Clinics, schools and sports clubs ask us for a mechanical column scale for weighing people: a beam balance with sliding weights.
Many of their rooms have no reliable power, and staff carry the scale from room to room. We expect to sell 2,000 a year.

1. It weighs adults up to at least 130 kg. Patient records fix the reading step at 0.1 kg.
2. A change of 0.1 kg moves the pointer by at least 2 mm.
3. The reading changes by no more than 0.2 kg wherever on the platform the person stands.
4. The platform measures at least 340 x 260 mm, and the step up to it is no higher than 130 mm.
5. The operator reads it standing: readings at least 1,100 mm above the floor, overall height no more than 1,500 mm.
6. It stands on a floor area of 650 x 550 mm, including everything that sticks out.
7. It weighs no more than 20 kg, so that one person can move it. Nothing inside may come off its seat on the way, and the beam must not swing.
8. It can be levelled on floors that are out by 8 mm under the scale. Staff can correct a zero error of up to 2 kg themselves.
9. It works in dry rooms, is wiped daily with mild cleaner, and needs neither power nor oil.
10. Works cost is no more than 190 euros. New tools together cost no more than 30,000 euros.
11. The maker is a sheet-metal fabricator with no foundry and no large press.

# The design

**What the weights and forces ask for**

1. I rate the scale at 150 kg, about 1,500 N. That is 20 kg above the need and costs two more notches, 21 mm of beam. The worst case for the base is the whole weight over one corner.

2. One sliding weight can't do the job. 130 kg in 0.1 kg steps is 1,300 ticks, and even along the 650 mm allowed they would lie 0.5 mm apart. So there are two poises. A large one drops into 15 notches for 0 to 140 kg, and a small one covers 0 to 10 kg with 101 ticks, 2.1 mm apart.

**Bringing 1,500 N down to a poise a hand can move**

3. Two levers lie under the platform. The long one turns at the far end and runs to the column; the short one hangs from it under the platform's middle. Each takes the platform's load 30 mm from its pivot, and both reach the hanger between them at 173 mm. The long lever's nose is 460 mm out, so every corner has the same reduction, 460 / 30 = 15.33.

4. A lever in the head halves the pull again (220 mm against 110 mm), to 30.67 in all. Without it the large poise would weigh 2.36 kg. Halving the 30 mm arms instead would double the effect of every machining error at the corners. The head lever also carries the pull sideways, from the column's axis to the beam.

5. The beam's load arm is 38 mm and the large poise travels 147 mm, so it weighs 140 x 38 / 30.67 / 147 = 1.18 kg. The small one weighs 10 x 38 / 30.67 / 210 = 0.059 kg.

**Pivots that don't swallow 0.1 kg**

6. Plain 8 mm pins lose. With a friction coefficient of 0.15, 130 kg gives 0.15 x 1,275 N x 4 mm = 765 N·mm, which on a 30 mm arm hides 2.6 kg. I use 16 knife edges of hardened O1 tool steel, all ground to one 6.05 mm square section, 22 mm long. They rock in hardened Vs and run dry.

7. The corner pivots rest in links that swing on two 8 mm rods, so the platform settles without side force on the edges. The links hang 3.5 mm from the middle of the base's walls, which keeps the rods' bending small: 1,400 N x 3.5 mm / 50 mm³ = 98 MPa, where drawn 11SMnPb30 yields above 350 MPa.

**A low step and a light frame**

8. The tail of the long lever and the tongue of the short one share the centre plane and overlap, so they need different heights. Their pivots lie 53 and 24 mm above the floor. The platform's top is then at 112 mm, and the mat's border at 117 mm.

9. The base is 2 mm DC01 sheet, folded and welded, about 3 kg. A cast-iron base of the same outline with 5 mm walls would weigh about 7 kg and take the scale past 20 kg; the maker has no foundry either. Platform and head are folded from the same sheet.

10. The column is a 50.8 x 1.5 mm steel tube with the draft rod inside. A 5 mm doubler under the deck carries the column's moment to the base's walls. A welded collar finishes the foot without a large pressing.

**A beam that can be set, stopped and locked**

11. The lower bar is 4 mm S235 plate, chromed. Notches and both knife seats are in this one piece. The upper bar is an aluminium extrusion of about 55 g; in steel it would be about 160 g, with more to counterbalance.

12. The zero weight is 521 g on an M6 spindle with a lock nut. Its 22.8 mm of travel is worth 0.521 x 22.8 x 30.67 / 38 = 9.6 kg on the platform.

13. The tip swings 1.2 degrees each way in a window of the guard. A knob turns a cam that lifts the tip and holds it near the top of the window.

14. For carrying, the hidden stirrups, front links and centre hanger have eyes that close about 1.5 mm behind their knives, and the hidden wire hooks are bent shut. Four studs let the platform lift only 1 mm.

**Where the money goes**

15. The cost aim rules out a solid stainless poise. The large one is a turned free-cutting steel weight in a 0.8 mm stainless shell.

16. The tool budget goes to pieces that need it:
- stamping dies for platform bearings and lever stirrups, 8,000 of each a year
- drawing tools for the large shell, large cap and small cap
- a mould for the rubber mat
- a die for the upper bar's profile

**Making the rest**

- Base, platform, head, stand and guard: laser cut, folded, welded, powder coated. The bends stop short of the corners, which gives these their reliefs.
- Lever plates: laser cut, knife seats broached, welded to a cross tube in a jig that holds the seats in line.
- Links and bearings: cut or stamped, shaved in the V, case-hardened. Stirrups and centre hanger are folded before hardening.
- Draft rod and hooks: 5 mm wire, bent.
- Ballast, zero weight, collar, knob: turned.
- Bought: feet, screws, nuts, rivets, clips, spring pins, weld studs, a spacer, washers and trim lead.

**Assembly**

1. Weld and coat frame, platform and levers.
2. Press the knives into the levers, with their stirrups and the centre hanger in place.
3. Build the poises, slide them on their bars, and rivet the beam together round the zero weight. Press in the beam's two knives, with its stirrup in place, and close the stand's halves round it.
4. Screw stand and guard to the head. Feed the draft rod up the column, hook on the head lever and bend the upper tails shut.
5. Lay the base levers in a jig with their links upright. Lower the housing 27 mm behind its place and draw it forward, so that the rod's open tail enters the nose stirrup.
6. Push the hanger rods through walls and links, clip them, and bend the lower tail shut.
7. Fit platform, check nuts, feet, cover and plates. Trim the beam with lead until zero lies at mid-travel, set zero, hone the load knives until the corners agree, and trim the large poise with lead.

**Check against the brief**

1. Range and step: met, 150 kg in 0.1 kg steps. Bare notches and ticks would have to be counted, so both sides of the beam carry engraved figures: 10 to 140 beside the notches, 1 to 10 beside the ticks of the whole kilograms. The lower bar's are cut before chroming; the black paint that is to fill them isn't in the model yet.
2. Pointer movement: to be tested; estimated at 2.8 mm at the tip for 0.1 kg.
3. Same reading everywhere: missed as machined. An error of 0.1 mm on a 30 mm arm is 0.33%, or 0.5 kg at 150 kg. Honing must correct it, to be tested. It stays missed near the platform's rim: with the weight outside the four knives (27 mm from the ends, 13 mm from the sides), the far side can lift onto its studs and the reading is false. Nobody whose soles rest wholly on the platform can bring the weight there: with a small adult's foot of 220 x 80 mm it stays about 80 / 2 = 40 mm from the side, even on one leg, and about 220 / 4 = 55 mm from the end, even back on the heels. A platform of 380 x 290 mm would reach 47 and 28 mm outside the knives, only 8 and 12 mm short of that, so it is no larger than the 340 x 260 mm asked. A sole over the rim can still read false. The notice strip is there to warn of it, but is still blank in the model. This miss stays open: the knives must move out towards the rim, or the buyer must say whether a warning is enough.
4. Platform and step: met, 340 x 260 mm and 117 mm, or 117 + 11 = 128 mm with the feet screwed right out.
5. Heights: met, readings above 1,260 mm, overall 1,348 mm.
6. Floor area: met, 553 x 471 mm.
7. Mass: met, 17.1 kg by estimate. Carrying: to be tested, above all at the beam's stirrup. Its eye leaves about 8 mm behind the knife, and the hook in it is open. If a jolt unseats either, both must be closed like the hidden ones.
8. Levelling: met, about 11 mm at each foot; no spirit level is fitted, so staff need one. Zero: to be tested. It is more than 4 kg each way at nominal weights, but sheet 5% off its thickness could shift the balance by several millimetres of the weight's travel and leave under 2 kg on one side. Each beam therefore gets lead tape, nominally 5 g behind its butt. It is cut to weight, or put at the tip instead, until zero lies at mid-travel, which gives 9.6 / 2 = 4.8 kg each way.
9. Power and oil: met, none needed. Daily wiping: to be tested, as the linkage has no seals and the knife edges are bare steel.
10. Works cost and tools: not costed; both sums must be done before release. Folded sheet, one knife section and the shell over a steel weight serve the first; laser cutting most flat pieces serves the second.
11. Maker: met, no castings, and the largest drawn piece is 67 mm across.

Output of 2,000 a year is to be tested in a first batch.

Other trade-offs:
- Both poises are made light and agree with their scales only after trimming.
- No link is adjustable in length; clearances are meant to take up the scatter, but the tolerances from base to beam have yet to be added up.
- The feet stand 122 mm from the centre line and the platform's sides 260 / 2 = 130 mm, 8 mm outside them. A full 150 kg tips the scale only from 17.1 x 122 / 150 = 14 mm outside the feet. A platform 290 mm wide would stand 23 mm outside them, and a full load on its last 9 mm could tip the scale.

design.py (build123d, millimetres) builds the pieces and their assembly, and ends with product, the parts list, where each made piece names the folder of its shop programs. Its other words: bodies: what moves as one, the first standing still; joins: how the copies of a body hold; joints: a tree, each at 0 in the pose drawn; after: joints that move first; holds_by: the pair that keeps a setting, or hand, or load; stops: copies that meet at the end of a range; loops: pins that close a linkage; followers: pushed along until they touch; order: each copy with the way it comes from, and how far; show: about six seconds of the product at work; bends: pressed aside as the other moves; carries: the load of its use; yearly: how many are made in a year; spec: the ratings, loads, sizes and flows of such a product; turn: leaves its place by turning. Part 1 of 2:

FILE: design.py
"""Physician's column scale: 150 kg in steps of 0.1 kg, on a steelyard with two poises."""

from math import acos, asin, atan2, cos, degrees, hypot, radians, sin, sqrt, tan

from build123d import *


# Base and column
BASE_W, BASE_FRONT, BASE_BACK, BASE_BOTTOM, DECK_Z, BASE_T = 272, -76, 477, 12, 85, 2
OPENING_L, RIM, DECK_NOTCH_Y, DECK_NOTCH = 322, 11, 91, 7
COLUMN_D, COLUMN_WALL, COLUMN_BOTTOM, COLUMN_TOP = 50.8, 1.5, 73, 1106
COLLAR_D, COLLAR_TOP_D, COLLAR_BORE, COLLAR_H, COLLAR_EDGE = 90, 64, 51.2, 4, 0.5
DOUBLER_L, DOUBLER_W, DOUBLER_T = BASE_W - 4 * BASE_T, 90, 5  # takes the column's moment to the walls
FOOT_BAR_L, FOOT_BAR_W, FOOT_BAR_T, FOOT_IN = BASE_W - 2 * BASE_T, 20, 8, 19  # they space the walls while the corners are welded
FOOT_X, FOOT_M, FOOT_H, FOOT_NUT = 122, 8, 7, 4

# Platform
PLATFORM_W, PLATFORM_L, PLATFORM_Y, PLATFORM_Z, SKIRT = 260, 340, 287, 112, 22  # wider, it could tip over the feet
MAT_W, MAT_L, MAT_T, MAT_FIELD_T, MAT_BORDER = 236, 322, 5, 3, 18
RAIL_L, RAIL_H, RAIL_T, RIB_H, RIBS, RIB_PITCH = 300, 22, 3, 20, 5, 65  # stiffeners; the bearings' legs form the rails' ends
CHECK_X, CHECK_Y, CHECK_HOLE, CHECK_TAB, CHECK_LIFT = 70, 149, 16, 32, 1  # studs hold both ends of the platform down
CHECKS = [(x, PLATFORM_Y + y) for y in (-CHECK_Y, CHECK_Y) for x in (-CHECK_X, CHECK_X)]

# Knives and what hangs on them
KNIFE, KNIFE_L, KNIFE_SEAT = 6.05, 22, 6  # ground square, turned edge up or down and pressed into a broached seat
KNIFE_RAKE, KNIFE_LEAD, EDGE_RELIEF = 10, (1.1, 0.3), 1.2  # pointed ends, lead-ins, and room for the edge in its seat
KNIFE_HALF = KNIFE / sqrt(2)
POINT_AT, POINT_H, END_PLAY = 4.5, 1.5, 0.5  # friction points: rivet heads beside an edge keep its bearing off the lever
EYE_W, EYE_SLOPE, EYE_ROOT, KITE_W, KITE_L = 12, 30, 1, 14, 10.4
EYE_APEX = EYE_ROOT / cos(radians(EYE_SLOPE)) - EYE_ROOT
STIRRUP_W, STIRRUP_T, STIRRUP_R, BEAM_GAP, LEVER_GAP = 28, 2, 2, 12, 6.5
BEAM_DROP, LEVER_DROP, STIRRUP_CROWN, BEAM_EYE_L, BRIDGE_W = 40, 24, 9, 17, 9
BEARING_W, BEARING_T, BEARING_RIVETS, BEARING_HOLE = 24, 4, (19, 31), 4.2
WIRE_D, CURL_R, CURL_LEAN = 5, 9, 30

# Base levers, 460 : 30 at every corner
LONG_Y, LONG_Z, SHORT_Z, NOSE_Z, LOAD_ARM = 460, 53, 24, 32, 30
CENTRE_ARM = LONG_Y - PLATFORM_Y
SHORT_Y = PLATFORM_Y - CENTRE_ARM
PLATE_T, LEVER_H, ARM_T = 5, 24, 6
TAIL_CRANK, TAIL_WAIST = (305, 375), 19  # it clears the short lever and dips under the front hanger rod
CROSS_Y, CROSS_D, CROSS_WALL, CROSS_HOLE, CROSS_BOSS = 57, 20, 2, 20.2, 28  # the tube that ties a lever's arms together
HANGER_D, HANGER_Z, LINK_W, LINK_END, CORNER_KNIFE_X = 8, 70, 21, 7.5, (121.6, 120)
CLIP_X, CLIP_GROOVE_D, CLIP_GROOVE_W, HANGER_L = BASE_W / 2 + 0.5, 7, 1, BASE_W + 8  # DIN 6799 clips, size 7, outside the walls
LINK_X = BASE_W / 2 - BASE_T - END_PLAY - BEARING_T  # the walls keep the links on their knives
ARM_X = LINK_X - END_PLAY - POINT_H - ARM_T / 2
RAIL_X = ARM_X - ARM_T / 2 - POINT_H - 2 * END_PLAY - BEARING_T - RAIL_T

# Head
HEAD_W, HEAD_Z, HEAD_END_H, HEAD_H, HEAD_FLAT, HEAD_T = 450, 1200, 81, 134, 82, 2
SOCKET_H, SOCKET_PLAY = 36, 0.5  # welded in the head, and to the column at both its rims
SOCKET_R, SOCKET_Z = COLUMN_D / 2 + SOCKET_PLAY, HEAD_Z - HEAD_H
FACE_Y, HEAD_BACK, HEAD_LIP, COVER_T = -SOCKET_PLAY - SOCKET_R - HEAD_T, 32, 19, 1.2
HEAD_OUTLINE = [(HEAD_W / 2, 0), (-HEAD_W / 2, 0), (-HEAD_W / 2, -HEAD_END_H), (-HEAD_FLAT / 2, -HEAD_H),
                (HEAD_FLAT / 2, -HEAD_H), (HEAD_W / 2, -HEAD_END_H)]
HEAD_LEVER_Z, HEAD_FULCRUM_X, TOP_LIP_L = 1143, 110, 270  # 2 : 1; the cover carries the top's back edge by a lip
STUB_X, STUB_H, STUB_SLOT, HOOK_SLOT = -244, 12, (13, 32), (33, 14)
PLATE_W, RATING_H, RATING_Z, NOTICE_H, NOTICE_Z, LABEL_T = 85, 48, 1121, 12, 1090, 0.3
TAG_W, TAG_H, TAG_X, TAG_Z, TAG_T, LABEL_R = 51, 19, 7, 1162, 0.5, 2

# Beam: x along it and z up, from the fulcrum's edge
FULCRUM_X, FULCRUM_Z, BEAM_ARM, SWING = -72, 1284, 38, 1.2  # it lies tip down, at one end of its swing
HOOK_X = FULCRUM_X - BEAM_ARM
COVER_SCREWS = [(s * (HEAD_W / 2 - 12), z) for s in (-1, 1) for z in (-15, -66)] + [(x, -12) for x in (FULCRUM_X, HEAD_FULCRUM_X)]
BAR_T, LOWER_TOP, LOWER_H, BAR_END = 4, -10, 20, 264
UPPER_Z, UPPER_H, STRIP_H, STRIP_T = 47, 16, 9, 0.8
BUTT_T, BUTT_LEFT, BUTT_STEP, BUTT_RIGHT, BUTT_TOP, BUTT_SHOULDER = 2, -155, -53, 20, 55, 17
WINDOW_X, WINDOW_W, WINDOW_H, SPINDLE_Z = -101, 72, 54, 13
LOWER_BOTTOM, UPPER_START = LOWER_TOP - LOWER_H, BUTT_LEFT + 3
UPPER_RIVETS, SPINDLE_RIVET = [(-146, UPPER_Z), (-58, UPPER_Z)], (-146, SPINDLE_Z)
LOWER_RIVETS = [(-58, -19), (12, -20), (-BEAM_ARM, POINT_AT)]  # the last is the stirrup's friction point
BUTT_RIVETS, RIVET_HOLE = [*UPPER_RIVETS, SPINDLE_RIVET, *LOWER_RIVETS], 2.7
SPINDLE_M, SPINDLE_START, SPINDLE_END = 6, -153, -58
SPINDLE_FLATS = (WINDOW_X - WINDOW_W / 2 + 0.5, WINDOW_X + WINDOW_W / 2 - 0.5)
WEIGHT_D, WEIGHT_L, WEIGHT_X, WEIGHT_THREAD, WEIGHT_BORE = 46, 44, -121.5, 12, 16  # hollow, so that zero lies in the middle of its travel
TIE_X, TIE_W, TIE_T, POINTER_X, POINTER_Z, SHOE_END = 255, 18, 1, 281, 49, 299
SHOE_LUG_X, SHOE_LUG = 277, 2
TIP_SCREWS, TIP_HOLE = [(TIE_X, UPPER_Z), (TIE_X, LOWER_TOP - LOWER_H / 2)], 4.5

# Poises: mass x shift a kilogram = 38 mm / 30.67, so 1180 g for the large one and 59.0 g for the small one
NOTCHES, NOTCH_PITCH, NOTCH_DEPTH, NOTCH_X = 15, 10.5, 1, 27.5  # 0 to 140 kg
TICKS, TICK_PITCH, TICK_X, TICK_W, TICK_DEPTH = 101, 2.1, -40, 0.4, 0.3  # 0 to 10 kg
FIGURE_W, FIGURE_H, FIGURE_PITCH, NOTCH_FIGURE, TICK_FIGURE = 1.9, 3.2, 2.6, 5, 3.5  # they stand on the side that the poise leaves free
CAP_T, CAP_R, CAP_H, SLOT_W, SLOT_PLAY = 0.6, 1.5, 5, 4.6, 2.2
LARGE_D, LARGE_WALL, LARGE_L, LARGE_R, LARGE_SLOT_H = 66, 0.8, 60, 2, LOWER_H + 2  # its slots never touch the notches
SMALL_D, SMALL_WALL, SMALL_L = 32, 1.5, 37
BALLAST_D, BALLAST_BORE, BALLAST_L = 64.2, 25, 49.4  # bonded into the drawn shell
TRIM_Y, TRIM_M, TRIM_D, TRIM_DEPTH, TRIM_TAP_DEPTH, TRIM_HOLE = -22, 12, 10.2, 44, 36, 13  # for the span: a plug clamps lead in it
PLUG_L, LEAD_D, LEAD_L, TAPE_T, TAPE_W, TAPE_ARC = 10, 10, 20, 1, 30, 125  # lead, cut to weight for each poise
BEAM_LEAD_X, BEAM_LEAD_Z, BEAM_LEAD_W = -146, -10, 14  # the same tape behind the butt, cut to weight for each beam
TOOTH_T, TOOTH_W, TOOTH_H, TOOTH_SCREWS = 2, 19, 13, [(-5, 17.5), (5, 17.5)]
SOLE_L, SOLE_H, SOLE_RAMP, SOLE_ANGLE = 6, 12, 1, 10  # the shoe under the large poise's right end bridges the notches
OVERRUN = 0.6  # the stops lie beyond the end notches
TOOTH_HOLE, TOOTH_TAP_DEPTH, TOOTH_CORE_DEPTH = 3.4, 7, 9
SPRING_T, SPRING_W, SPRING_PRELOAD = 0.4, 3.6, 0.6
LARGE_X, LARGE_TRAVEL = NOTCH_X + TOOTH_T / 2, (NOTCHES - 1) * NOTCH_PITCH
PIN_D, PIN_L, PIN_DEPTH, PIN_X = 2, 10, 5, LARGE_X + LARGE_L + LARGE_TRAVEL + OVERRUN + 1.1
STOP_RIVETS = [(TICK_X - 2.7, UPPER_Z), (215, UPPER_Z)]

# Stand, guard and beam lock
STAND_W, STAND_H, STAND_T, STAND_SIDE, STAND_RIVET, STAND_HOLE = 38, 96, 2, 8.5, 13.5, 5.2
STAND_BEARING_W, THRUST_W, THRUST_T = 33.2, 29.5, 1  # they lie between the stand's bends, so they cannot turn on the rivet
SPACER_D, SPACER_L, SPACER_HOLE = 8, KNIFE_L + 2 * END_PLAY - 2 * BEARING_T, 12  # it ties the halves through the beam
STAND_Y = SPACER_L / 2 + BEARING_T + THRUST_T + STAND_T
NUT_BAR_L, NUT_BAR_W, NUT_BAR_T, NUT_BAR_M, NUT_BAR_HOLES = 29, 10, 6, 4, (-9, 9)  # welded into stand and guard
NUT_BAR_Y, SETTING_HOLE = STAND_Y - STAND_T - NUT_BAR_W / 2, 5  # wide holes let the beam be lined up with the guard
STAND_SCREWS = [(x, y) for y in (-NUT_BAR_Y, NUT_BAR_Y) for x in NUT_BAR_HOLES]
GUARD_X, GUARD_W, GUARD_H, GUARD_T, GUARD_SIDE, GUARD_FOOT = 223, 28, 133, 1.2, 12, 49
TOE_Z, TOE_R, TOE_ANGLE = 6, 10, 80
GUARD_BAR_X, GUARD_WINDOW_W = -27, 16
GUARD_SCREWS = [(GUARD_BAR_X + x, 0) for x in NUT_BAR_HOLES]
GUARD_REACH, SHOE_BOTTOM = (GUARD_X - FULCRUM_X) * tan(radians(SWING)), LOWER_BOTTOM - TIE_T
GUARD_WINDOW = (round(FULCRUM_Z - GUARD_REACH + SHOE_BOTTOM, 1), round(FULCRUM_Z + GUARD_REACH + LOWER_TOP, 1))
LOCK_X, LOCK_Z, LOCK_D, KNOB_D, KNOB_T, WAVE_GAP = 214, 1228, 6, 28, 8, 0.6
CAM_R, CAM_L, CAM_BORE, LOCK_GROOVE_D, LOCK_GROOVE_W, KNOB_BORE = 6, 24.5, 6.1, 5, 0.75, 5.97  # groove for DIN 6799 size 5
TAPPING_PILOT, TAPPING_HOLE = 3.3, 4.8  # for ST 4.2 screws

UP, DOWN = (Align.CENTER, Align.CENTER, Align.MIN), (Align.CENTER, Align.CENTER, Align.MAX)


# Shapes that several pieces share

def box(x0, x1, y0, y1):
    """A rectangle between its edges."""
    return Face(Wire.make_polygon([(x0, y0), (x1, y0), (x1, y1), (x0, y1)]))


def at(shape, *points):
    """The corners of a sketch that lie at these points."""
    return [shape.vertices().sort_by_distance((*point, 0))[0] for point in points]


def bent(points, t, r):
    """The section of a sheet along its middle line, with bends of inside radius r."""
    with BuildSketch() as section:
        with BuildLine():
            FilletPolyline(*points, radius=r + t / 2)
        trace(line_width=t)
    return section.sketch


def tray(outline, t, heights, laps=(), lips=None):
    """A sheet on XY with a flange folded up from each edge; those in laps cover their neighbours' ends."""
    corners = [Vector(point) for point in outline]
    ways = [(b - a).normalized() for a, b in zip(corners, corners[1:] + corners[:1])]
    spread = [tan(radians(ways[i - 1].get_angle(way) / 2)) for i, way in enumerate(ways)]
    floor = [c + (Vector(-w.Y, w.X) + w * s) * 2 * t for c, w, s in zip(corners, ways, spread)]
    with BuildPart() as sheet:
        extrude(Face(Wire.make_polygon(floor)), t, dir=(0, 0, 1))
        for i, height in filter(lambda edge: edge[1], enumerate(heights)):
            j, lip = (i + 1) % len(heights), (lips or {}).get(i)
            length, reach = (floor[j] - floor[i]).length, 2 * t if i in laps else t - 0.2
            top = [(-1.5 * t, height - t / 2), (lip - 2 * t, height - t / 2)] if lip else [(-1.5 * t, height)]
            side = Plane(floor[i], x_dir=(-ways[i].Y, ways[i].X, 0), z_dir=ways[i])
            section = bent([(t, t / 2), (-1.5 * t, t / 2), *top], t, t)
            wall = section & box(-2 * t, HEAD_LIP, 2 * t, height)
            extrude(side.offset(t / 2) * section, length - t, dir=ways[i])  # the bend stops short: corner relief
            extrude(side.offset(-reach * spread[i]) * wall, length + reach * (spread[i] + spread[j]), dir=ways[i])
    return sheet.part


def rectangle(x0, x1, y0, y1):
    return [(x0, y0), (x1, y0), (x1, y1), (x0, y1)]


def eye(length):
    """An opening whose V of 120 degrees lies on a knife's edge at the origin; it is round at the bottom."""
    half, flank = EYE_W / 2, EYE_APEX - EYE_W / 2 * tan(radians(EYE_SLOPE))
    with BuildSketch() as opening:
        Polygon((0, EYE_APEX), (-half, flank), (-half, half - length), (half, half - length), (half, flank), align=None)
        fillet(at(opening, (0, EYE_APEX), (-half, flank), (half, flank)), EYE_ROOT)
        with Locations((0, half - length)):
            Circle(half)
    return opening.sketch


def kite():
    """The same V, closed so near behind the knife that it stays in its seat when the scale is carried."""
    half, flank = KITE_W / 2, EYE_APEX - KITE_W / 2 * tan(radians(EYE_SLOPE))
    with BuildSketch() as opening:
        Polygon((0, EYE_APEX), (-half, flank), (0, -KITE_L), (half, flank), align=None)
        fillet(opening.vertices(), EYE_ROOT)
    return opening.sketch


def squares(edges, size):
    """Square holes for knives whose edges lie at (x, z) and point up (1) or down (-1)."""
    with BuildSketch() as holes:
        with Locations([(x, z - way * KNIFE_HALF) for x, z, way in edges]):
            Rectangle(size, size, rotation=45)
    return holes.sketch


def seats(edges):
    """They grip the knives' sides and leave the working edges free."""
    with BuildSketch() as holes:
        add(squares(edges, KNIFE_SEAT))
        with Locations([(x, z) for x, z, _ in edges]):
            Circle(EDGE_RELIEF / 2)
    return holes.sketch


def saddle(gap, top, bottom):
    """A U that straddles a lever: cheeks up to top, the inside of its bridge at bottom."""
    y, z = (gap + STIRRUP_T) / 2, bottom - STIRRUP_T / 2
    return extrude(Plane.YZ * bent([(-y, top), (-y, z), (y, z), (y, top)], STIRRUP_T, STIRRUP_R), STIRRUP_W, both=True)


# Base

def make_base():
    """Deck side down, as it is folded."""
    x = BASE_W / 2
    with BuildPart() as base:
        add(tray(rectangle(-x, x, BASE_FRONT, BASE_BACK), BASE_T, [DECK_Z - BASE_BOTTOM] * 4, laps=(0, 2)))
        with BuildSketch() as cuts:
            with Locations((0, PLATFORM_Y)):  # opening under the platform, with tabs for the check studs
                Rectangle(BASE_W - 2 * RIM, OPENING_L)
            with Locations(CHECKS):
                Rectangle(CHECK_TAB, CHECK_TAB, mode=Mode.SUBTRACT)
            fillet(cuts.vertices(), 5)
            with Locations(CHECKS):
                Circle(CHECK_HOLE / 2)
            Circle(COLLAR_BORE / 2)
            with Locations((-x, DECK_NOTCH_Y), (x, DECK_NOTCH_Y)):
                Rectangle(4 * BASE_T + 2, DECK_NOTCH)
        extrude(amount=2 * BASE_T + 1, mode=Mode.SUBTRACT)
        with BuildSketch(Plane.YZ):  # for the hanger rods
            with Locations((SHORT_Y, DECK_Z - HANGER_Z), (LONG_Y, DECK_Z - HANGER_Z)):
                Circle(HANGER_D / 2 + 0.25)
        extrude(amount=x, both=True, mode=Mode.SUBTRACT)
    return base.part


def make_doubler():
    with BuildPart() as plate:
        with BuildSketch():
            RectangleRounded(DOUBLER_L, DOUBLER_W, 3)
            Circle(COLLAR_BORE / 2, mode=Mode.SUBTRACT)
        extrude(amount=DOUBLER_T)
    return plate.part


def make_foot_bar():
    with BuildPart() as bar:
        Box(FOOT_BAR_L, FOOT_BAR_W, FOOT_BAR_T, align=UP)
        with Locations((-FOOT_X, 0), (FOOT_X, 0)):
            Hole(FOOT_M / 2)
    return bar.part


def make_collar():
    with BuildPart() as collar:
        with BuildSketch(Plane.XZ):
            Polygon((COLLAR_BORE / 2, 0), (COLLAR_D / 2, 0), (COLLAR_D / 2, COLLAR_EDGE), (COLLAR_TOP_D / 2, COLLAR_H),
                    (COLLAR_BORE / 2, COLLAR_H), align=None)
        revolve(axis=Axis.Z)
    return collar.part


def tube(d, wall, length):
    with BuildPart() as piece:
        Cylinder(d / 2, length, align=UP)
        Hole(d / 2 - wall)
    return piece.part


def make_column():
    return tube(COLUMN_D, COLUMN_WALL, COLUMN_TOP - COLUMN_BOTTOM)


def make_hanger_rod():
    with BuildPart() as rod:
        Cylinder(HANGER_D / 2, HANGER_L)
        chamfer(rod.edges().filter_by(GeomType.CIRCLE), 0.5)
        with BuildSketch(Plane.XZ):
            with Locations([(HANGER_D / 2, s * (CLIP_X + CLIP_GROOVE_W / 2)) for s in (-1, 1)]):
                Rectangle(HANGER_D - CLIP_GROOVE_D, CLIP_GROOVE_W)
        revolve(axis=Axis.Z, mode=Mode.SUBTRACT)
    return rod.part


BACK_REACH, FRONT_REACH = (HANGER_Z + HANGER_D / 2 - z for z in (LONG_Z, SHORT_Z))


def link(length, *openings):
    """A corner link: the knife lies in a V at the origin, the hanger rod in the round end."""
    with BuildPart() as piece:
        with BuildSketch():
            with Locations((0, LINK_END)):
                SlotOverall(LINK_END + length + (LINK_W - EYE_W) / 2, LINK_W, rotation=90, align=(Align.MAX, Align.CENTER))
            add(openings, mode=Mode.SUBTRACT)
        extrude(amount=BEARING_T / 2, both=True)
    return piece.part


def make_back_link():
    return link(BACK_REACH, eye(BACK_REACH))


def make_front_link():
    """The rod has a hole of its own, so that the link stands on its knife until the rod is through."""
    return link(FRONT_REACH, kite(), Pos(0, EYE_W / 2 - FRONT_REACH) * Circle(EYE_W / 2))


# Levers

ARM_EDGES = [(0, 0, -1), (LOAD_ARM, 0, 1)]
ARM_POINTS = [(x, z + way * POINT_AT) for x, z, way in ARM_EDGES]
TAIL_EDGES = [(CENTRE_ARM, 0, 1), (LONG_Y, NOSE_Z - LONG_Z, -1)]
TONGUE_EDGES = [(CENTRE_ARM, 0, -1)]
HEAD_LEVER_EDGES = [(HEAD_FULCRUM_X, 0, -1), (0, 0, 1), (HOOK_X, 0, -1)]
BEAM_EDGES = [(0, 0, -1), (-BEAM_ARM, 0, 1)]


def make_knife():
    """The working edge lies at +y, +z and ends in two points; the other two sides have lead-ins."""
    rake = tan(radians(KNIFE_RAKE))
    with BuildPart() as knife:
        Box(KNIFE_L, KNIFE, KNIFE)
        for end in (-1, 1):
            split(bisect_by=Plane((end * KNIFE_L / 2, KNIFE / 2, KNIFE / 2), z_dir=(-end, rake, rake)))
        for axis in (Axis.Y, Axis.Z):
            back = knife.faces().filter_by(axis).sort_by(axis)[0]
            chamfer(back.edges().sort_by(SortBy.LENGTH)[:2], *KNIFE_LEAD, reference=back)
    return knife.part


def lever_plate(outline, edges, t, points=()):
    """A flat member of a base lever, with a boss round the cross tube; the welding jig holds it by its knife seats."""
    with BuildPart() as plate:
        with BuildSketch():
            add(outline)
            with Locations((CROSS_Y, 0)):
                Circle(CROSS_BOSS / 2)
                Circle(CROSS_HOLE / 2, mode=Mode.SUBTRACT)
            add(seats(edges), mode=Mode.SUBTRACT)
            for point in points:
                with Locations(point):
                    Circle(RIVET_HOLE / 2, mode=Mode.SUBTRACT)
        extrude(amount=t / 2, both=True)
    return plate.part


def make_lever_tube():
    return tube(CROSS_D, CROSS_WALL, 2 * ARM_X + ARM_T)


def make_lever_arm():
    with BuildSketch() as outline:
        add(box(-LEVER_H / 2, CROSS_Y, -LEVER_H / 2, LEVER_H / 2))
        fillet(outline.vertices().group_by(Axis.X)[0], 5)
    return lever_plate(outline.sketch, ARM_EDGES, ARM_T, ARM_POINTS)

def make_lever_tail():
    half, drop, end, (high, low) = LEVER_H / 2, NOSE_Z - LONG_Z, LONG_Y + LEVER_H / 2, TAIL_CRANK
    with BuildSketch() as outline:
        Polygon((CROSS_Y, -half), (CENTRE_ARM + half, -half), (high, half - TAIL_WAIST), (low, drop - half), (end, drop - half),
                (end, drop + half), (low, drop + half), (high, half), (CROSS_Y, half), align=None)
        fillet([v for v in outline.vertices() if v.X >= high], 5)
    return lever_plate(outline.sketch, TAIL_EDGES, PLATE_T)


def make_lever_tongue():
    with BuildSketch() as outline:
        add(box(CROSS_Y, CENTRE_ARM + LEVER_H / 2, -LEVER_H / 2, LEVER_H / 2))
        lower, upper = outline.vertices().group_by(Axis.X)[-1].sort_by(Axis.Y)
        fillet(upper, 5)
        chamfer(at(outline, (lower.X, lower.Y)), 10)  # tells the welder which side is down
    return lever_plate(outline.sketch, TONGUE_EDGES, PLATE_T)

def make_centre_hanger():
    """Bridge down; its cheeks hold one knife at the origin and the other in the V above."""
    span = LONG_Z - SHORT_Z
    with BuildPart() as hanger:  # ties the short lever to the long one
        add(saddle(LEVER_GAP, span + 7, -LEVER_H / 2 - 4))
        with BuildSketch(Plane.XZ):
            with Locations((0, span + 7)):
                RectangleRounded(LINK_W, 4 * span, 8, align=(Align.CENTER, Align.MAX))
            add([Pos(0, span) * kite(), Rot(0, 0, 180) * kite()], mode=Mode.SUBTRACT)
        extrude(amount=STIRRUP_W, both=True, mode=Mode.INTERSECT)
    return hanger.part


def stirrup(gap, drop, opening):
    half, neck, waist, centre = STIRRUP_W / 2, 4.5 - drop, 16 - drop, STIRRUP_CROWN - STIRRUP_W / 2
    with BuildPart() as piece:
        add(saddle(gap, STIRRUP_CROWN + 1, -drop))
        with BuildSketch(Plane.XZ) as cheek:
            side = [(BRIDGE_W / 2, neck - 10), (BRIDGE_W / 2, neck), (half, waist), (half, centre)]
            Polygon(*side, *[(-x, z) for x, z in reversed(side)], align=None)
            fillet(at(cheek, side[1], side[2], (-BRIDGE_W / 2, neck), (-half, waist)), 2)
            with Locations((0, centre)):
                Circle(half)
            add(opening, mode=Mode.SUBTRACT)
        extrude(amount=STIRRUP_W, both=True, mode=Mode.INTERSECT)
    return piece.part


def make_beam_stirrup():
    return stirrup(BEAM_GAP, BEAM_DROP, eye(BEAM_EYE_L))


def make_lever_stirrup():
    return stirrup(LEVER_GAP, LEVER_DROP, kite())  # so short that a shut hook cannot lift out


def make_head_lever():
    half, right = LEVER_H / 2, HEAD_FULCRUM_X + LEVER_H / 2
    heel, neck, low, high = HOOK_X - 16, HOOK_X - 50, -STUB_H / 2, STUB_H / 2
    with BuildPart() as lever:  # its tail stands out of the head's end
        with BuildSketch() as outline:
            Polygon((right, -half), (right, half), (heel, half), (neck, high), (STUB_X, high), (STUB_X, low),
                    (neck, low), (heel, -half), align=None)
            fillet([v for v in outline.vertices() if (v.X, v.Y) != (STUB_X, low)], 6)
            fillet(at(outline, (STUB_X, low)), 1.5)
            add(seats(HEAD_LEVER_EDGES), mode=Mode.SUBTRACT)
        extrude(amount=PLATE_T / 2, both=True)
    return lever.part


# Wire hooks: from the top tip, as the bender runs; the origin is the centre of the top curl

CURL_SEAT = sqrt((CURL_R - WIRE_D / 2) ** 2 - (BRIDGE_W / 2) ** 2)  # stirrup's bridge to curl's centre
CURL_SLANT = CURL_R * (2 * cos(radians(CURL_LEAN)) - 1) / sin(radians(CURL_LEAN))
CURL_H = 2 * CURL_R * sin(radians(CURL_LEAN)) + CURL_SLANT * cos(radians(CURL_LEAN))
CURL_DROP = LEVER_DROP + CURL_SEAT
BEAM_HOOK_Z = FULCRUM_Z + BEAM_ARM * sin(radians(SWING)) - BEAM_DROP - CURL_SEAT
ROD_HOOK_Z = HEAD_LEVER_Z - CURL_DROP
BEAM_TAIL, SHUT = (45, 9), (90, 5)  # slope and length of a tail
OPEN = (0, SHUT[1] + CURL_R * radians(SHUT[0]))  # the hidden tails slide in level, and are then bent shut


def curl(slope, tail):
    return [("FEED", tail), ("BEND", 90 + slope + CURL_LEAN), ("FEED", CURL_SLANT), ("TURN", 180), ("BEND", CURL_LEAN)]


def hook(slope, tail, *rest):
    """A curl, and the moves that follow it."""
    heading = Vector(cos(radians(slope)), 0, sin(radians(slope)))
    toward = Vector(heading.Z, 0, -heading.X)
    return -toward * CURL_R - heading * tail, heading, toward, [*curl(slope, tail), *rest]


def hook_link(tail):
    return hook(*BEAM_TAIL, ("FEED", BEAM_HOOK_Z - HEAD_LEVER_Z - CURL_DROP - 2 * CURL_H), ("TURN", 180), *reversed(curl(*tail)))


def draft_rod(tail):
    return hook(*tail, ("FEED", ROD_HOOK_Z - NOSE_Z - CURL_DROP - 2 * CURL_H), ("TURN", 90), *reversed(curl(*tail)))


def fulcrum_hook(tail):
    return hook(*tail, ("FEED", HEAD_Z - HEAD_LEVER_Z - CURL_DROP - CURL_H))


def wire(point, heading, toward, moves):
    with BuildPart() as piece:
        with BuildSketch(Plane(point, z_dir=heading)):
            Circle(WIRE_D / 2)
        with BuildLine():
            for word, value in moves:
                if word == "FEED":
                    point = Line(point, point + heading * value) @ 1
                elif word == "TURN":
                    toward = toward.rotate(Axis((0, 0, 0), heading), value)
                else:
                    centre, axis = point + toward * CURL_R, Axis((0, 0, 0), heading.cross(toward))
                    point = ThreePointArc(*[centre - toward.rotate(axis, a) * CURL_R for a in (0, value / 2, value)]) @ 1
                    heading, toward = heading.rotate(axis, value), toward.rotate(axis, value)
        sweep()
    return piece.part


def make_hook_link():
    return wire(*hook_link(SHUT))


def make_draft_rod():
    return wire(*draft_rod(SHUT))


def make_fulcrum_hook():
    return wire(*fulcrum_hook(SHUT))


# Platform

LOAD_EDGES = [(SHORT_Y + LOAD_ARM, SHORT_Z), (LONG_Y - LOAD_ARM, LONG_Z)]
PAN_Z = PLATFORM_Z - BASE_T


def make_platform():
    """Top side down, as it is folded."""
    x, y = PLATFORM_W / 2, PLATFORM_L / 2
    return tray(rectangle(-x, x, -y, y), BASE_T, [SKIRT] * 4, laps=(0, 2))


def make_platform_rail():
    legs = [(y - PLATFORM_Y, z - PAN_Z) for y, z in LOAD_EDGES]
    with BuildPart() as rail:
        with BuildSketch() as outline:
            add(box(-RAIL_L / 2, RAIL_L / 2, -RAIL_H, 0))
            add([box(y - BEARING_W / 2, y + BEARING_W / 2, z + 5, 0) for y, z in legs])
            fillet([v for v in outline.vertices() if v.Y < -1], 5)
            with Locations([(y, z + up) for y, z in legs for up in BEARING_RIVETS]):
                Circle(BEARING_HOLE / 2, mode=Mode.SUBTRACT)
        extrude(amount=RAIL_T / 2, both=True)
    return rail.part


def make_platform_rib():
    with BuildPart() as rib:
        Box(2 * RAIL_X, RAIL_T, RIB_H, align=DOWN)
    return rib.part


def v_block(width, rivets, hole):
    """An open V between two guards, with its rivet holes behind it."""
    with BuildPart() as bearing:
        with BuildSketch() as outline:
            add(box(-width / 2, width / 2, -8, rivets[-1] + 9))
            add(eye(BEAM_EYE_L), mode=Mode.SUBTRACT)
            fillet(outline.vertices().group_by(Axis.Y)[0] + outline.vertices().group_by(Axis.Y)[-1], 2)
            with Locations([(0, up) for up in rivets]):
                Circle(hole / 2, mode=Mode.SUBTRACT)
        extrude(amount=BEARING_T / 2, both=True)
    return bearing.part


def make_bearing():
    return v_block(BEARING_W, BEARING_RIVETS, BEARING_HOLE)


def make_stand_bearing():
    return v_block(STAND_BEARING_W, [STAND_RIVET], STAND_HOLE)


def make_thrust_plate():
    with BuildPart() as plate:  # hard strip behind a stand bearing, which the knife's point meets
        with BuildSketch():
            RectangleRounded(THRUST_W, 2 * STAND_RIVET + 12, 2)
            Circle(STAND_HOLE / 2, mode=Mode.SUBTRACT)
        extrude(amount=THRUST_T)
    return plate.part


def make_mat():
    with BuildPart() as mat:
        with BuildSketch():
            RectangleRounded(MAT_W, MAT_L, 6)
        extrude(amount=MAT_T, taper=10)
        with BuildSketch(Plane.XY.offset(MAT_T)):  # the field inside the raised border
            RectangleRounded(MAT_W - 2 * MAT_BORDER, MAT_L - 2 * MAT_BORDER, 6)
        extrude(amount=MAT_FIELD_T - MAT_T, taper=55, mode=Mode.SUBTRACT)
    return mat.part


# Head

def u_shape(r, front):
    """Straight from the front, then round the back of the column."""
    with BuildSketch() as shape:
        add(box(-r, r, front, -SOCKET_PLAY))
        with Locations((0, -SOCKET_PLAY)):
            Circle(r)
        split(bisect_by=Plane.XZ.offset(-front), keep=Keep.BOTTOM)
    return shape.sketch


def make_head():
    """The origin is on the column's axis, in the top face."""
    with BuildPart() as head:
        face = Plane((0, FACE_Y, 0), x_dir=(-1, 0, 0), z_dir=(0, 1, 0))
        add(face * tray(HEAD_OUTLINE, HEAD_T, [HEAD_BACK - FACE_Y] * 6, laps=(0,), lips={1: HEAD_LIP, 5: HEAD_LIP}))
        gap = SOCKET_R + HEAD_T + 0.2  # the bottom is two flaps, cut out round the socket and welded to it
        extrude(Plane.XY.offset(-HEAD_H) * (u_shape(gap, FACE_Y) + box(-10, 10, 0, HEAD_BACK)), 2 * HEAD_T, dir=(0, 0, 1), mode=Mode.SUBTRACT)
        extrude(face * box(HEAD_T - gap, gap - HEAD_T, -HEAD_H, 3 * HEAD_T - HEAD_H), HEAD_T)
        root, fold = HEAD_BACK - 2.5 * HEAD_T, HEAD_BACK - HEAD_T / 2  # the top's lip, between two reliefs
        extrude(box(-TOP_LIP_L / 2 - HEAD_T, TOP_LIP_L / 2 + HEAD_T, root, HEAD_BACK), HEAD_T, dir=(0, 0, -1), mode=Mode.SUBTRACT)
        extrude(Plane.YZ * bent([(root, -HEAD_T / 2), (fold, -HEAD_T / 2), (fold, -HEAD_LIP)], HEAD_T, HEAD_T), TOP_LIP_L / 2, both=True)
        with BuildSketch():
            with Locations((HOOK_X, 0)):
                SlotOverall(*HOOK_SLOT)
            with Locations((HEAD_FULCRUM_X, 0)):
                Circle(WIRE_D / 2 + 0.05)
            with Locations([(FULCRUM_X + x, y) for x, y in STAND_SCREWS] + [(GUARD_X + x, y) for x, y in GUARD_SCREWS]):
                Circle(SETTING_HOLE / 2)
        extrude(amount=-HEAD_T, mode=Mode.SUBTRACT)
        with BuildSketch(Plane.YZ.offset(-HEAD_W / 2)):  # the head lever's tail passes freely
            with Locations((0, HEAD_LEVER_Z - HEAD_Z)):
                RectangleRounded(*STUB_SLOT, 1)
        extrude(amount=HEAD_T, mode=Mode.SUBTRACT)
        with BuildSketch(Plane.XZ.offset(-HEAD_BACK)):
            with Locations(COVER_SCREWS):
                Circle(TAPPING_PILOT / 2)
        extrude(amount=HEAD_T, mode=Mode.SUBTRACT)
    return head.part


def make_head_cover():
    with BuildPart() as cover:  # closes the back
        with BuildSketch() as outline:
            Polygon(*HEAD_OUTLINE, align=None)
            fillet(outline.vertices(), 2)
            with Locations(COVER_SCREWS):
                Circle(TAPPING_HOLE / 2, mode=Mode.SUBTRACT)
        extrude(amount=COVER_T)
    return cover.part


def make_socket():
    with BuildPart() as socket:
        with BuildSketch():
            add(u_shape(SOCKET_R + HEAD_T, FACE_Y + HEAD_T))
            add(u_shape(SOCKET_R, FACE_Y), mode=Mode.SUBTRACT)
        extrude(amount=SOCKET_H)
    return socket.part


def label(width, height, t, holes=()):
    with BuildPart() as plate:
        with BuildSketch():
            RectangleRounded(width, height, LABEL_R)
            for x in holes:
                with Locations((x, 0)):
                    Circle(1.5, mode=Mode.SUBTRACT)
        extrude(amount=t)
    return plate.part


def make_rating_plate():
    return label(PLATE_W, RATING_H, LABEL_T)


def make_notice_strip():
    return label(PLATE_W, NOTICE_H, LABEL_T)


def make_inspection_tag():
    return label(TAG_W, TAG_H, TAG_T, (5 - TAG_W / 2, TAG_W / 2 - 5))


def make_stand_half():
    """The front half; the origin is under the fulcrum, on the head."""
    with BuildPart() as half:
        face = Plane((0, -STAND_Y, 0), x_dir=(-1, 0, 0), z_dir=(0, 1, 0))
        add(face * tray(rectangle(-STAND_W / 2, STAND_W / 2, -2 * STAND_T, STAND_H), STAND_T, [0] + [STAND_SIDE] * 3, laps=(1, 3)))
        split(bisect_by=Plane.XY)
        with BuildSketch(Plane.XZ):
            with Locations((0, FULCRUM_Z - HEAD_Z - STAND_RIVET)):
                Circle(STAND_HOLE / 2)
        extrude(amount=STAND_Y, mode=Mode.SUBTRACT)
    return half.part


def make_nut_bar():
    with BuildPart() as bar:
        Box(NUT_BAR_L, NUT_BAR_W, NUT_BAR_T, align=UP)
        with Locations([(x, 0) for x in NUT_BAR_HOLES]):
            Hole(NUT_BAR_M / 2)
    return bar.part


TOE_OUT = TOE_R + GUARD_T
TOE = Vector(TOE_OUT - GUARD_FOOT, TOE_Z)
TOE_END = TOE + Vector(-TOE_OUT, 0).rotate(Axis.Z, -TOE_ANGLE)


def make_tip_guard():
    """The origin is at the bottom of its back; the lip on top is the index."""
    t, y = GUARD_T, GUARD_W / 2
    with BuildPart() as guard:
        back = Plane((0, 0, 0), x_dir=(0, -1, 0), z_dir=(-1, 0, 0))
        add(back * tray(rectangle(-y, y, -2 * t, GUARD_H), t, [0, GUARD_FOOT, GUARD_SIDE, GUARD_FOOT], laps=(1, 3)))
        with BuildSketch(Plane.XZ):  # the cheeks' outline
            with BuildLine():
                Polyline((-GUARD_SIDE, 55), (-GUARD_SIDE, GUARD_H), (0, GUARD_H), (0, 0), (-GUARD_FOOT, 0), (-GUARD_FOOT, TOE_Z))
                RadiusArc((-GUARD_FOOT, TOE_Z), TOE_END, TOE_OUT)
                Line(TOE_END, (-30, 19))
                ThreePointArc((-30, 19), (-17, 35), (-GUARD_SIDE, 55))
            make_face()
        extrude(amount=y, both=True, mode=Mode.INTERSECT)
        with BuildSketch(Plane.YZ):  # its ends stop the beam
            add(box(-GUARD_WINDOW_W / 2, GUARD_WINDOW_W / 2, GUARD_WINDOW[0] - HEAD_Z, GUARD_WINDOW[1] - HEAD_Z))
        extrude(amount=-t, mode=Mode.SUBTRACT)
        with BuildSketch(Plane.XZ):
            with Locations((LOCK_X - GUARD_X, LOCK_Z - HEAD_Z)):
                Circle(LOCK_D / 2 + 0.2)
        extrude(amount=y, both=True, mode=Mode.SUBTRACT)
    return guard.part


def make_guard_foot():
    """It is welded between the guard's cheeks and rolls up into a toe."""
    t = GUARD_T
    with BuildPart() as foot:
        with BuildSketch(Plane.XZ):
            with Locations(TOE):
                Circle(TOE_OUT)
                Circle(TOE_R, mode=Mode.SUBTRACT)
            Polygon(TOE, TOE + (TOE_END - TOE) * 3, TOE - Vector(3 * TOE_OUT, 0), align=None, mode=Mode.INTERSECT)
            add(bent([(t / 2 - GUARD_FOOT, TOE_Z), (t / 2 - GUARD_FOOT, t / 2), (-t, t / 2)], t, t))
        extrude(amount=GUARD_W / 2 - t - 0.1, both=True)
        with BuildSketch():
            with Locations(GUARD_SCREWS):
                Circle(SETTING_HOLE / 2)
        extrude(amount=t, mode=Mode.SUBTRACT)
    return foot.part


KNOB_Y = GUARD_W / 2 + WAVE_GAP
LOCK_SHAFT = (-GUARD_W / 2 - 1.5, KNOB_Y + KNOB_T)
LOCK_GROOVE_Y = GUARD_W / 2 - GUARD_T - LOCK_GROOVE_W


def make_lock_shaft():
    with BuildPart() as shaft:
        with BuildSketch(Plane.XZ) as section:
            add(box(0, LOCK_D / 2, *LOCK_SHAFT))
            chamfer(section.vertices().group_by(Axis.X)[-1], 0.7)
            add(box(LOCK_GROOVE_D / 2, LOCK_D, LOCK_GROOVE_Y, LOCK_GROOVE_Y + LOCK_GROOVE_W), mode=Mode.SUBTRACT)
        revolve(axis=Axis.Z)
        Cylinder(PIN_D / 2, 2 * LOCK_D, rotation=(90, 0, 0), mode=Mode.SUBTRACT)
    return shaft.part


def make_lock_cam():
    """It passes dead centre with the tip shoe still clear of the window's top."""
    with BuildPart() as cam:
        with BuildSketch():
            with Locations((CAM_L / 2, 0)):
                SlotCenterToCenter(CAM_L, 2 * CAM_R)
            Circle(CAM_BORE / 2, mode=Mode.SUBTRACT)
        extrude(amount=PLATE_T / 2, both=True)
        Cylinder(PIN_D / 2, 3 * CAM_R, rotation=(90, 0, 0), mode=Mode.SUBTRACT)
    return cam.part


def make_lock_knob():
    with BuildPart() as knob:
        Cylinder(KNOB_D / 2, KNOB_T, align=UP)
        chamfer(knob.edges().filter_by(GeomType.CIRCLE), 1)
        Hole(KNOB_BORE / 2)
    return knob.part


# Beam: its flat pieces lie on XY, with the fulcrum's edge at the origin

def make_butt_plate():
    nose, notch = (LARGE_X - OVERRUN - 0.35, LOWER_TOP - 2), (BUTT_STEP, LOWER_BOTTOM + 3)
    with BuildPart() as plate:
        with BuildSketch() as outline:
            Polygon((BUTT_LEFT, BUTT_TOP), (BUTT_LEFT, LOWER_BOTTOM), (BUTT_STEP - 2, LOWER_BOTTOM), notch, (-BEAM_ARM, LOWER_BOTTOM),
                    (nose[0], LOWER_BOTTOM), nose, (BUTT_RIGHT, nose[1]), (BUTT_RIGHT, BUTT_SHOULDER),
                    (BUTT_STEP, BUTT_SHOULDER), (BUTT_STEP, BUTT_TOP), align=None)
            fillet(at(outline, (BUTT_LEFT, BUTT_TOP), (BUTT_LEFT, LOWER_BOTTOM), (BUTT_STEP, BUTT_SHOULDER)), 10)
            fillet(at(outline, (BUTT_RIGHT, BUTT_SHOULDER)), 7)
            fillet(at(outline, (BUTT_STEP - 2, LOWER_BOTTOM), (BUTT_STEP, BUTT_TOP)), 3)
            with Locations((WINDOW_X, SPINDLE_Z)):
                RectangleRounded(WINDOW_W, WINDOW_H, 4, mode=Mode.SUBTRACT)
            add(squares(BEAM_EDGES, KNIFE_SEAT + 0.6), mode=Mode.SUBTRACT)
            with Locations((0, -STAND_RIVET)):
                Circle(SPACER_HOLE / 2, mode=Mode.SUBTRACT)
            with Locations(BUTT_RIVETS):
                Circle(RIVET_HOLE / 2, mode=Mode.SUBTRACT)
        extrude(amount=BUTT_T / 2, both=True)
    return plate.part


def lower_bar_blank():
    left, horn, top = WINDOW_X + WINDOW_W / 2 + 0.5, SPINDLE_Z + 9, BUTT_SHOULDER - 1
    with BuildPart() as blank:
        with BuildSketch() as outline:  # the heel between the butt plates carries both knives and the spindle's end
            Polygon((left, LOWER_BOTTOM + 4), (-BEAM_ARM - 6, LOWER_BOTTOM + 4), (-BEAM_ARM + 6, LOWER_BOTTOM), (BAR_END, LOWER_BOTTOM),
                    (BAR_END, LOWER_TOP), (BUTT_RIGHT - 1, LOWER_TOP), (BUTT_RIGHT - 1, top), (BUTT_STEP + 5, top),
                    (BUTT_STEP - 1, horn), (left, horn), align=None)
            fillet(at(outline, (BUTT_RIGHT - 1, top)), 7)
            add(box(left, SPINDLE_END + 0.5, SPINDLE_Z - SPINDLE_M / 2 - 0.1, SPINDLE_Z + SPINDLE_M / 2 + 0.1), mode=Mode.SUBTRACT)
            add(seats(BEAM_EDGES), mode=Mode.SUBTRACT)
            with Locations((0, -STAND_RIVET)):
                Circle(SPACER_HOLE / 2, mode=Mode.SUBTRACT)
            with Locations(LOWER_RIVETS):
                Circle(RIVET_HOLE / 2, mode=Mode.SUBTRACT)
            with Locations(TIP_SCREWS[1]):
                Circle(TIP_HOLE / 2, mode=Mode.SUBTRACT)
        extrude(amount=BAR_T / 2, both=True)
    return blank.part

DIGITS = ["012345", "12", "01346", "01236", "1256", "02356", "023456", "012", "0123456", "012356"]  # the strokes of 0 to 9


def figure(number, x, y, way=1):
    """The strokes of a number round a point; way -1 turns it upside down."""
    w, h, t, digits = FIGURE_W / 2, FIGURE_H / 2, TICK_W, str(number)
    strokes = [(-w, w, h - t, h), (w - t, w, -t / 2, h), (w - t, w, -h, t / 2), (-w, w, -h, t - h),
               (-w, t - w, -h, t / 2), (-w, t - w, -t / 2, h), (-w, w, -t / 2, t / 2)]  # clockwise from the top, then the middle
    places = [(i - (len(digits) - 1) / 2) * FIGURE_PITCH for i in range(len(digits))]
    return [box(x + way * (place + x0), x + way * (place + x1), y + way * y0, y + way * y1)
            for place, digit in zip(places, digits) for x0, x1, y0, y1 in [strokes[int(n)] for n in DIGITS[int(digit)]]]


def make_lower_bar():
    with BuildPart() as bar:
        add(lower_bar_blank())
        with BuildSketch():
            with Locations([(NOTCH_X + i * NOTCH_PITCH, LOWER_TOP) for i in range(NOTCHES)]):
                RegularPolygon(NOTCH_DEPTH, 4)
        extrude(amount=BAR_T, both=True, mode=Mode.SUBTRACT)
        for way in (1, -1):  # figures 10 to 140, in front and behind
            with BuildSketch(Plane((0, 0, way * BAR_T / 2), x_dir=(way, 0, 0), z_dir=(0, 0, way))):
                add([stroke for i in range(1, NOTCHES)
                     for stroke in figure(10 * i, way * (NOTCH_X + i * NOTCH_PITCH - NOTCH_FIGURE), LOWER_TOP - LOWER_H / 2)])
            extrude(amount=-TICK_DEPTH, mode=Mode.SUBTRACT)
        with Locations(Location((PIN_X, LOWER_TOP - PIN_DEPTH), (90, 0, 0))):  # for the stop pin
            Cylinder(PIN_D / 2, PIN_L, align=DOWN, mode=Mode.SUBTRACT)
            Cone(PIN_D / 2, 0, 0.3 * PIN_D, align=UP, mode=Mode.SUBTRACT)
    return bar.part


UPPER_HOLES = [(x, RIVET_HOLE) for x, _ in UPPER_RIVETS] + [(x, 3.2) for x, _ in STOP_RIVETS] + [(TIE_X, TIP_HOLE)]

def upper_bar_section():
    """Grooved on both sides for the scale strips."""
    with BuildSketch() as section:
        RectangleRounded(UPPER_H, BAR_T, 0.5)
        with Locations((0, -BAR_T / 2), (0, BAR_T / 2)):
            Rectangle(STRIP_H + 0.4, 2 * STRIP_T, mode=Mode.SUBTRACT)
    return section.sketch


def make_upper_bar():
    with BuildPart() as bar:
        extrude(Plane.YZ.offset(UPPER_START) * upper_bar_section(), BAR_END - UPPER_START, dir=(1, 0, 0))
        for x, d in UPPER_HOLES:
            with Locations((x, 0)):
                Hole(d / 2)
    return bar.part


def ticks():
    """The place and length of each tick: 0.1 kg, longer at each half and whole."""
    return [(TICK_X + i * TICK_PITCH, 6.5 if i % 10 == 0 else 4.5 if i % 5 == 0 else 3) for i in range(TICKS)]


def strip_blank():
    with BuildPart() as blank:
        extrude(box(UPPER_START, BAR_END, -STRIP_H / 2, STRIP_H / 2), STRIP_T)
        for x, d in UPPER_HOLES:
            with Locations((x, 0)):
                Hole(d / 2)
    return blank.part


def engraved_strip(way):
    """Ticks, and figures 1 to 10 at the whole kilograms."""
    marks = [box(x - TICK_W / 2, x + TICK_W / 2, STRIP_H / 2 - length, STRIP_H / 2) for x, length in ticks()]
    for kg in range(1, TICKS // 10 + 1):
        marks += figure(kg, TICK_X + 10 * kg * TICK_PITCH - TICK_FIGURE, (FIGURE_H - STRIP_H) / 2 + 0.4, way)
    with BuildPart() as strip:
        add(strip_blank())
        with BuildSketch(Plane.XY.offset(STRIP_T)):
            add(marks)
        extrude(amount=-TICK_DEPTH, mode=Mode.SUBTRACT)
    return strip.part


def make_scale_strip():
    return engraved_strip(1)


def make_back_strip():
    """It lies upside down behind the bar, so its figures are turned."""
    return engraved_strip(-1)


def make_tip_tie():
    left, right, neck = TIE_X - TIE_W / 2, TIE_X + TIE_W / 2, UPPER_Z - UPPER_H / 2 - 3
    with BuildPart() as tie:
        with BuildSketch():
            with BuildLine():
                Polyline((right, neck), (right, LOWER_BOTTOM + 1), (left, LOWER_BOTTOM + 1), (left, neck + 3), (left - 3, neck + 5),
                         (left + 2, BUTT_TOP), (right + 2, BUTT_TOP), (POINTER_X, POINTER_Z), (POINTER_X, POINTER_Z - GUARD_T))
                RadiusArc((POINTER_X, POINTER_Z - GUARD_T), (right, neck), -22)
            make_face()
            with Locations(TIP_SCREWS):
                Circle(TIP_HOLE / 2, mode=Mode.SUBTRACT)
        extrude(amount=TIE_T / 2, both=True)
    return tie.part


def make_tip_shoe():
    side, bottom, top, start = BAR_T / 2 + 1.5 * TIE_T, SHOE_BOTTOM + TIE_T / 2, LOWER_TOP + SHOE_LUG, TIE_X - TIE_W / 2 - 1
    with BuildPart() as shoe:
        with BuildSketch(Plane.YZ.offset(start)):
            add(bent([(top, -side), (bottom, -side), (bottom, side), (top, side)], TIE_T, TIE_T))
        extrude(amount=SHOE_END - start)
        with BuildSketch():  # a lug stays on each cheek
            add([box(start, SHOE_LUG_X - SHOE_LUG / 2, LOWER_TOP, top), box(SHOE_LUG_X + SHOE_LUG / 2, SHOE_END, LOWER_TOP, top)])
        extrude(amount=2 * side, both=True, mode=Mode.SUBTRACT)
        with Locations(TIP_SCREWS[1]):
            Hole(TIP_HOLE / 2)
    return shoe.part


def make_spindle():
    with BuildPart() as spindle:
        with BuildSketch(Plane.YZ.offset(SPINDLE_START)):
            Circle(SPINDLE_M / 2)
        extrude(amount=SPINDLE_END - SPINDLE_START)
        with BuildSketch(Plane.XZ):  # flats that lie between the butt plates
            for ends in ((SPINDLE_START, SPINDLE_FLATS[0]), (SPINDLE_FLATS[1], SPINDLE_END)):
                add([box(*ends, BAR_T / 2, BAR_T), box(*ends, -BAR_T, -BAR_T / 2)])
        extrude(amount=SPINDLE_M, both=True, mode=Mode.SUBTRACT)
        with Locations((SPINDLE_RIVET[0], 0)):
            Hole(RIVET_HOLE / 2)
    return spindle.part


def make_zero_weight():
    step, cone = WEIGHT_L - WEIGHT_THREAD, (WEIGHT_BORE - SPINDLE_M) / 2 * tan(radians(20))
    with BuildPart() as weight:
        with BuildSketch(Plane.XZ) as section:
            Polygon((WEIGHT_BORE / 2, 0), (WEIGHT_D / 2, 0), (WEIGHT_D / 2, WEIGHT_L), (SPINDLE_M / 2, WEIGHT_L),
                    (SPINDLE_M / 2, step), (WEIGHT_BORE / 2, step - cone), align=None)
            chamfer(section.vertices().group_by(Axis.X)[-1], 1)
        revolve(axis=Axis.Z)
    return weight.part


# Poises: along z from the left face, y up

def cup(d, t, radius, height, bar_h, holes=()):
    """A drawn cup of bore d, with a slot for the bar in its floor."""
    with BuildPart() as piece:
        with BuildSketch(Plane.XZ):
            add(bent([(0, t / 2), (d / 2 + t / 2, t / 2), (d / 2 + t / 2, height)], t, radius))
        revolve(axis=Axis.Z)
        with BuildSketch():
            Polygon(*cap_slot(bar_h), align=None)
            for x, y, hole in holes:
                with Locations((x, y)):
                    Circle(hole / 2)
        extrude(amount=t, mode=Mode.SUBTRACT)
    return piece.part


def cap_slot(bar_h):
    return rectangle(-SLOT_W / 2, SLOT_W / 2, -bar_h / 2 - SLOT_PLAY, bar_h / 2)


SHELL_IN = CAP_T + CAP_R
LARGE_SHELL = (LARGE_D - 2 * LARGE_WALL, LARGE_WALL, LARGE_R, LARGE_L - SHELL_IN, LARGE_SLOT_H)
LARGE_CAP = (LARGE_D, CAP_T, CAP_R, CAP_H, LARGE_SLOT_H, [(0, TRIM_Y, TRIM_HOLE), *[(x, y, TOOTH_HOLE) for x, y in TOOTH_SCREWS]])
SMALL_CAP = (SMALL_D, CAP_T, CAP_R, CAP_H, UPPER_H)


def make_large_shell():
    return cup(*LARGE_SHELL)


def make_large_cap():
    return cup(*LARGE_CAP)


def make_small_cap():
    return cup(*SMALL_CAP)


def make_small_shell():
    return tube(SMALL_D, SMALL_WALL, SMALL_L - 2 * SHELL_IN)


def tapped_hole(d, core, tap_depth, depth):
    """What drill and tap take out, along z."""
    with BuildPart() as hole:
        Cylinder(d / 2, tap_depth, align=UP)
        Cylinder(core / 2, depth, align=UP)
        with Locations((0, 0, depth)):
            Cone(core / 2, 0, 0.3 * core, align=UP)
    return hole.part


def make_ballast():
    """The tooth is screwed to its left face, the shoe to its right."""
    screw_hole, cavity = tapped_hole(3, 2.5, TOOTH_TAP_DEPTH, TOOTH_CORE_DEPTH), tapped_hole(TRIM_M, TRIM_D, TRIM_TAP_DEPTH, TRIM_DEPTH)
    with BuildPart() as ballast:
        Cylinder(BALLAST_D / 2, BALLAST_L, align=UP)
        chamfer(ballast.edges().filter_by(GeomType.CIRCLE), 1)
        Hole(BALLAST_BORE / 2)
        with Locations(Location(), Location((0, 0, BALLAST_L), (0, 180, 0))), Locations(TOOTH_SCREWS):
            add(screw_hole, mode=Mode.SUBTRACT)
        with Locations((0, TRIM_Y)):
            add(cavity, mode=Mode.SUBTRACT)
    return ballast.part


SOLE_Y, SOLE_RISE = LOWER_H / 2, SOLE_RAMP * tan(radians(SOLE_ANGLE))


def make_poise_shoe():
    with BuildPart() as shoe:
        with BuildSketch(Plane.YZ):
            Polygon((SOLE_Y + SOLE_RISE, 0), (SOLE_Y + SOLE_H, 0), (SOLE_Y + SOLE_H, SOLE_L), (SOLE_Y + SOLE_RISE, SOLE_L),
                    (SOLE_Y, SOLE_L - SOLE_RAMP), (SOLE_Y, SOLE_RAMP), align=None)
        extrude(amount=TOOTH_W / 2, both=True)
        with Locations(TOOTH_SCREWS):
            Hole(TOOTH_HOLE / 2)
    return shoe.part


TOOTH_EDGE = SOLE_Y - NOTCH_DEPTH


def tooth_blank():
    with BuildPart() as blank:
        with BuildSketch() as outline:
            add(box(-TOOTH_W / 2, TOOTH_W / 2, TOOTH_EDGE, TOOTH_EDGE + TOOTH_H))
            fillet(outline.vertices().group_by(Axis.Y)[-1], 3)
            with Locations(TOOTH_SCREWS):
                Circle(TOOTH_HOLE / 2, mode=Mode.SUBTRACT)
        extrude(amount=TOOTH_T / 2, both=True)
    return blank.part


def make_tooth():
    with BuildPart() as tooth:
        add(tooth_blank())
        with BuildSketch(Plane.YZ):  # a chisel edge of 90 degrees
            with Locations((TOOTH_EDGE, -TOOTH_T), (TOOTH_EDGE, TOOTH_T)):
                RegularPolygon(TOOTH_T, 4)
        extrude(amount=TOOTH_W, both=True, mode=Mode.SUBTRACT)
    return tooth.part
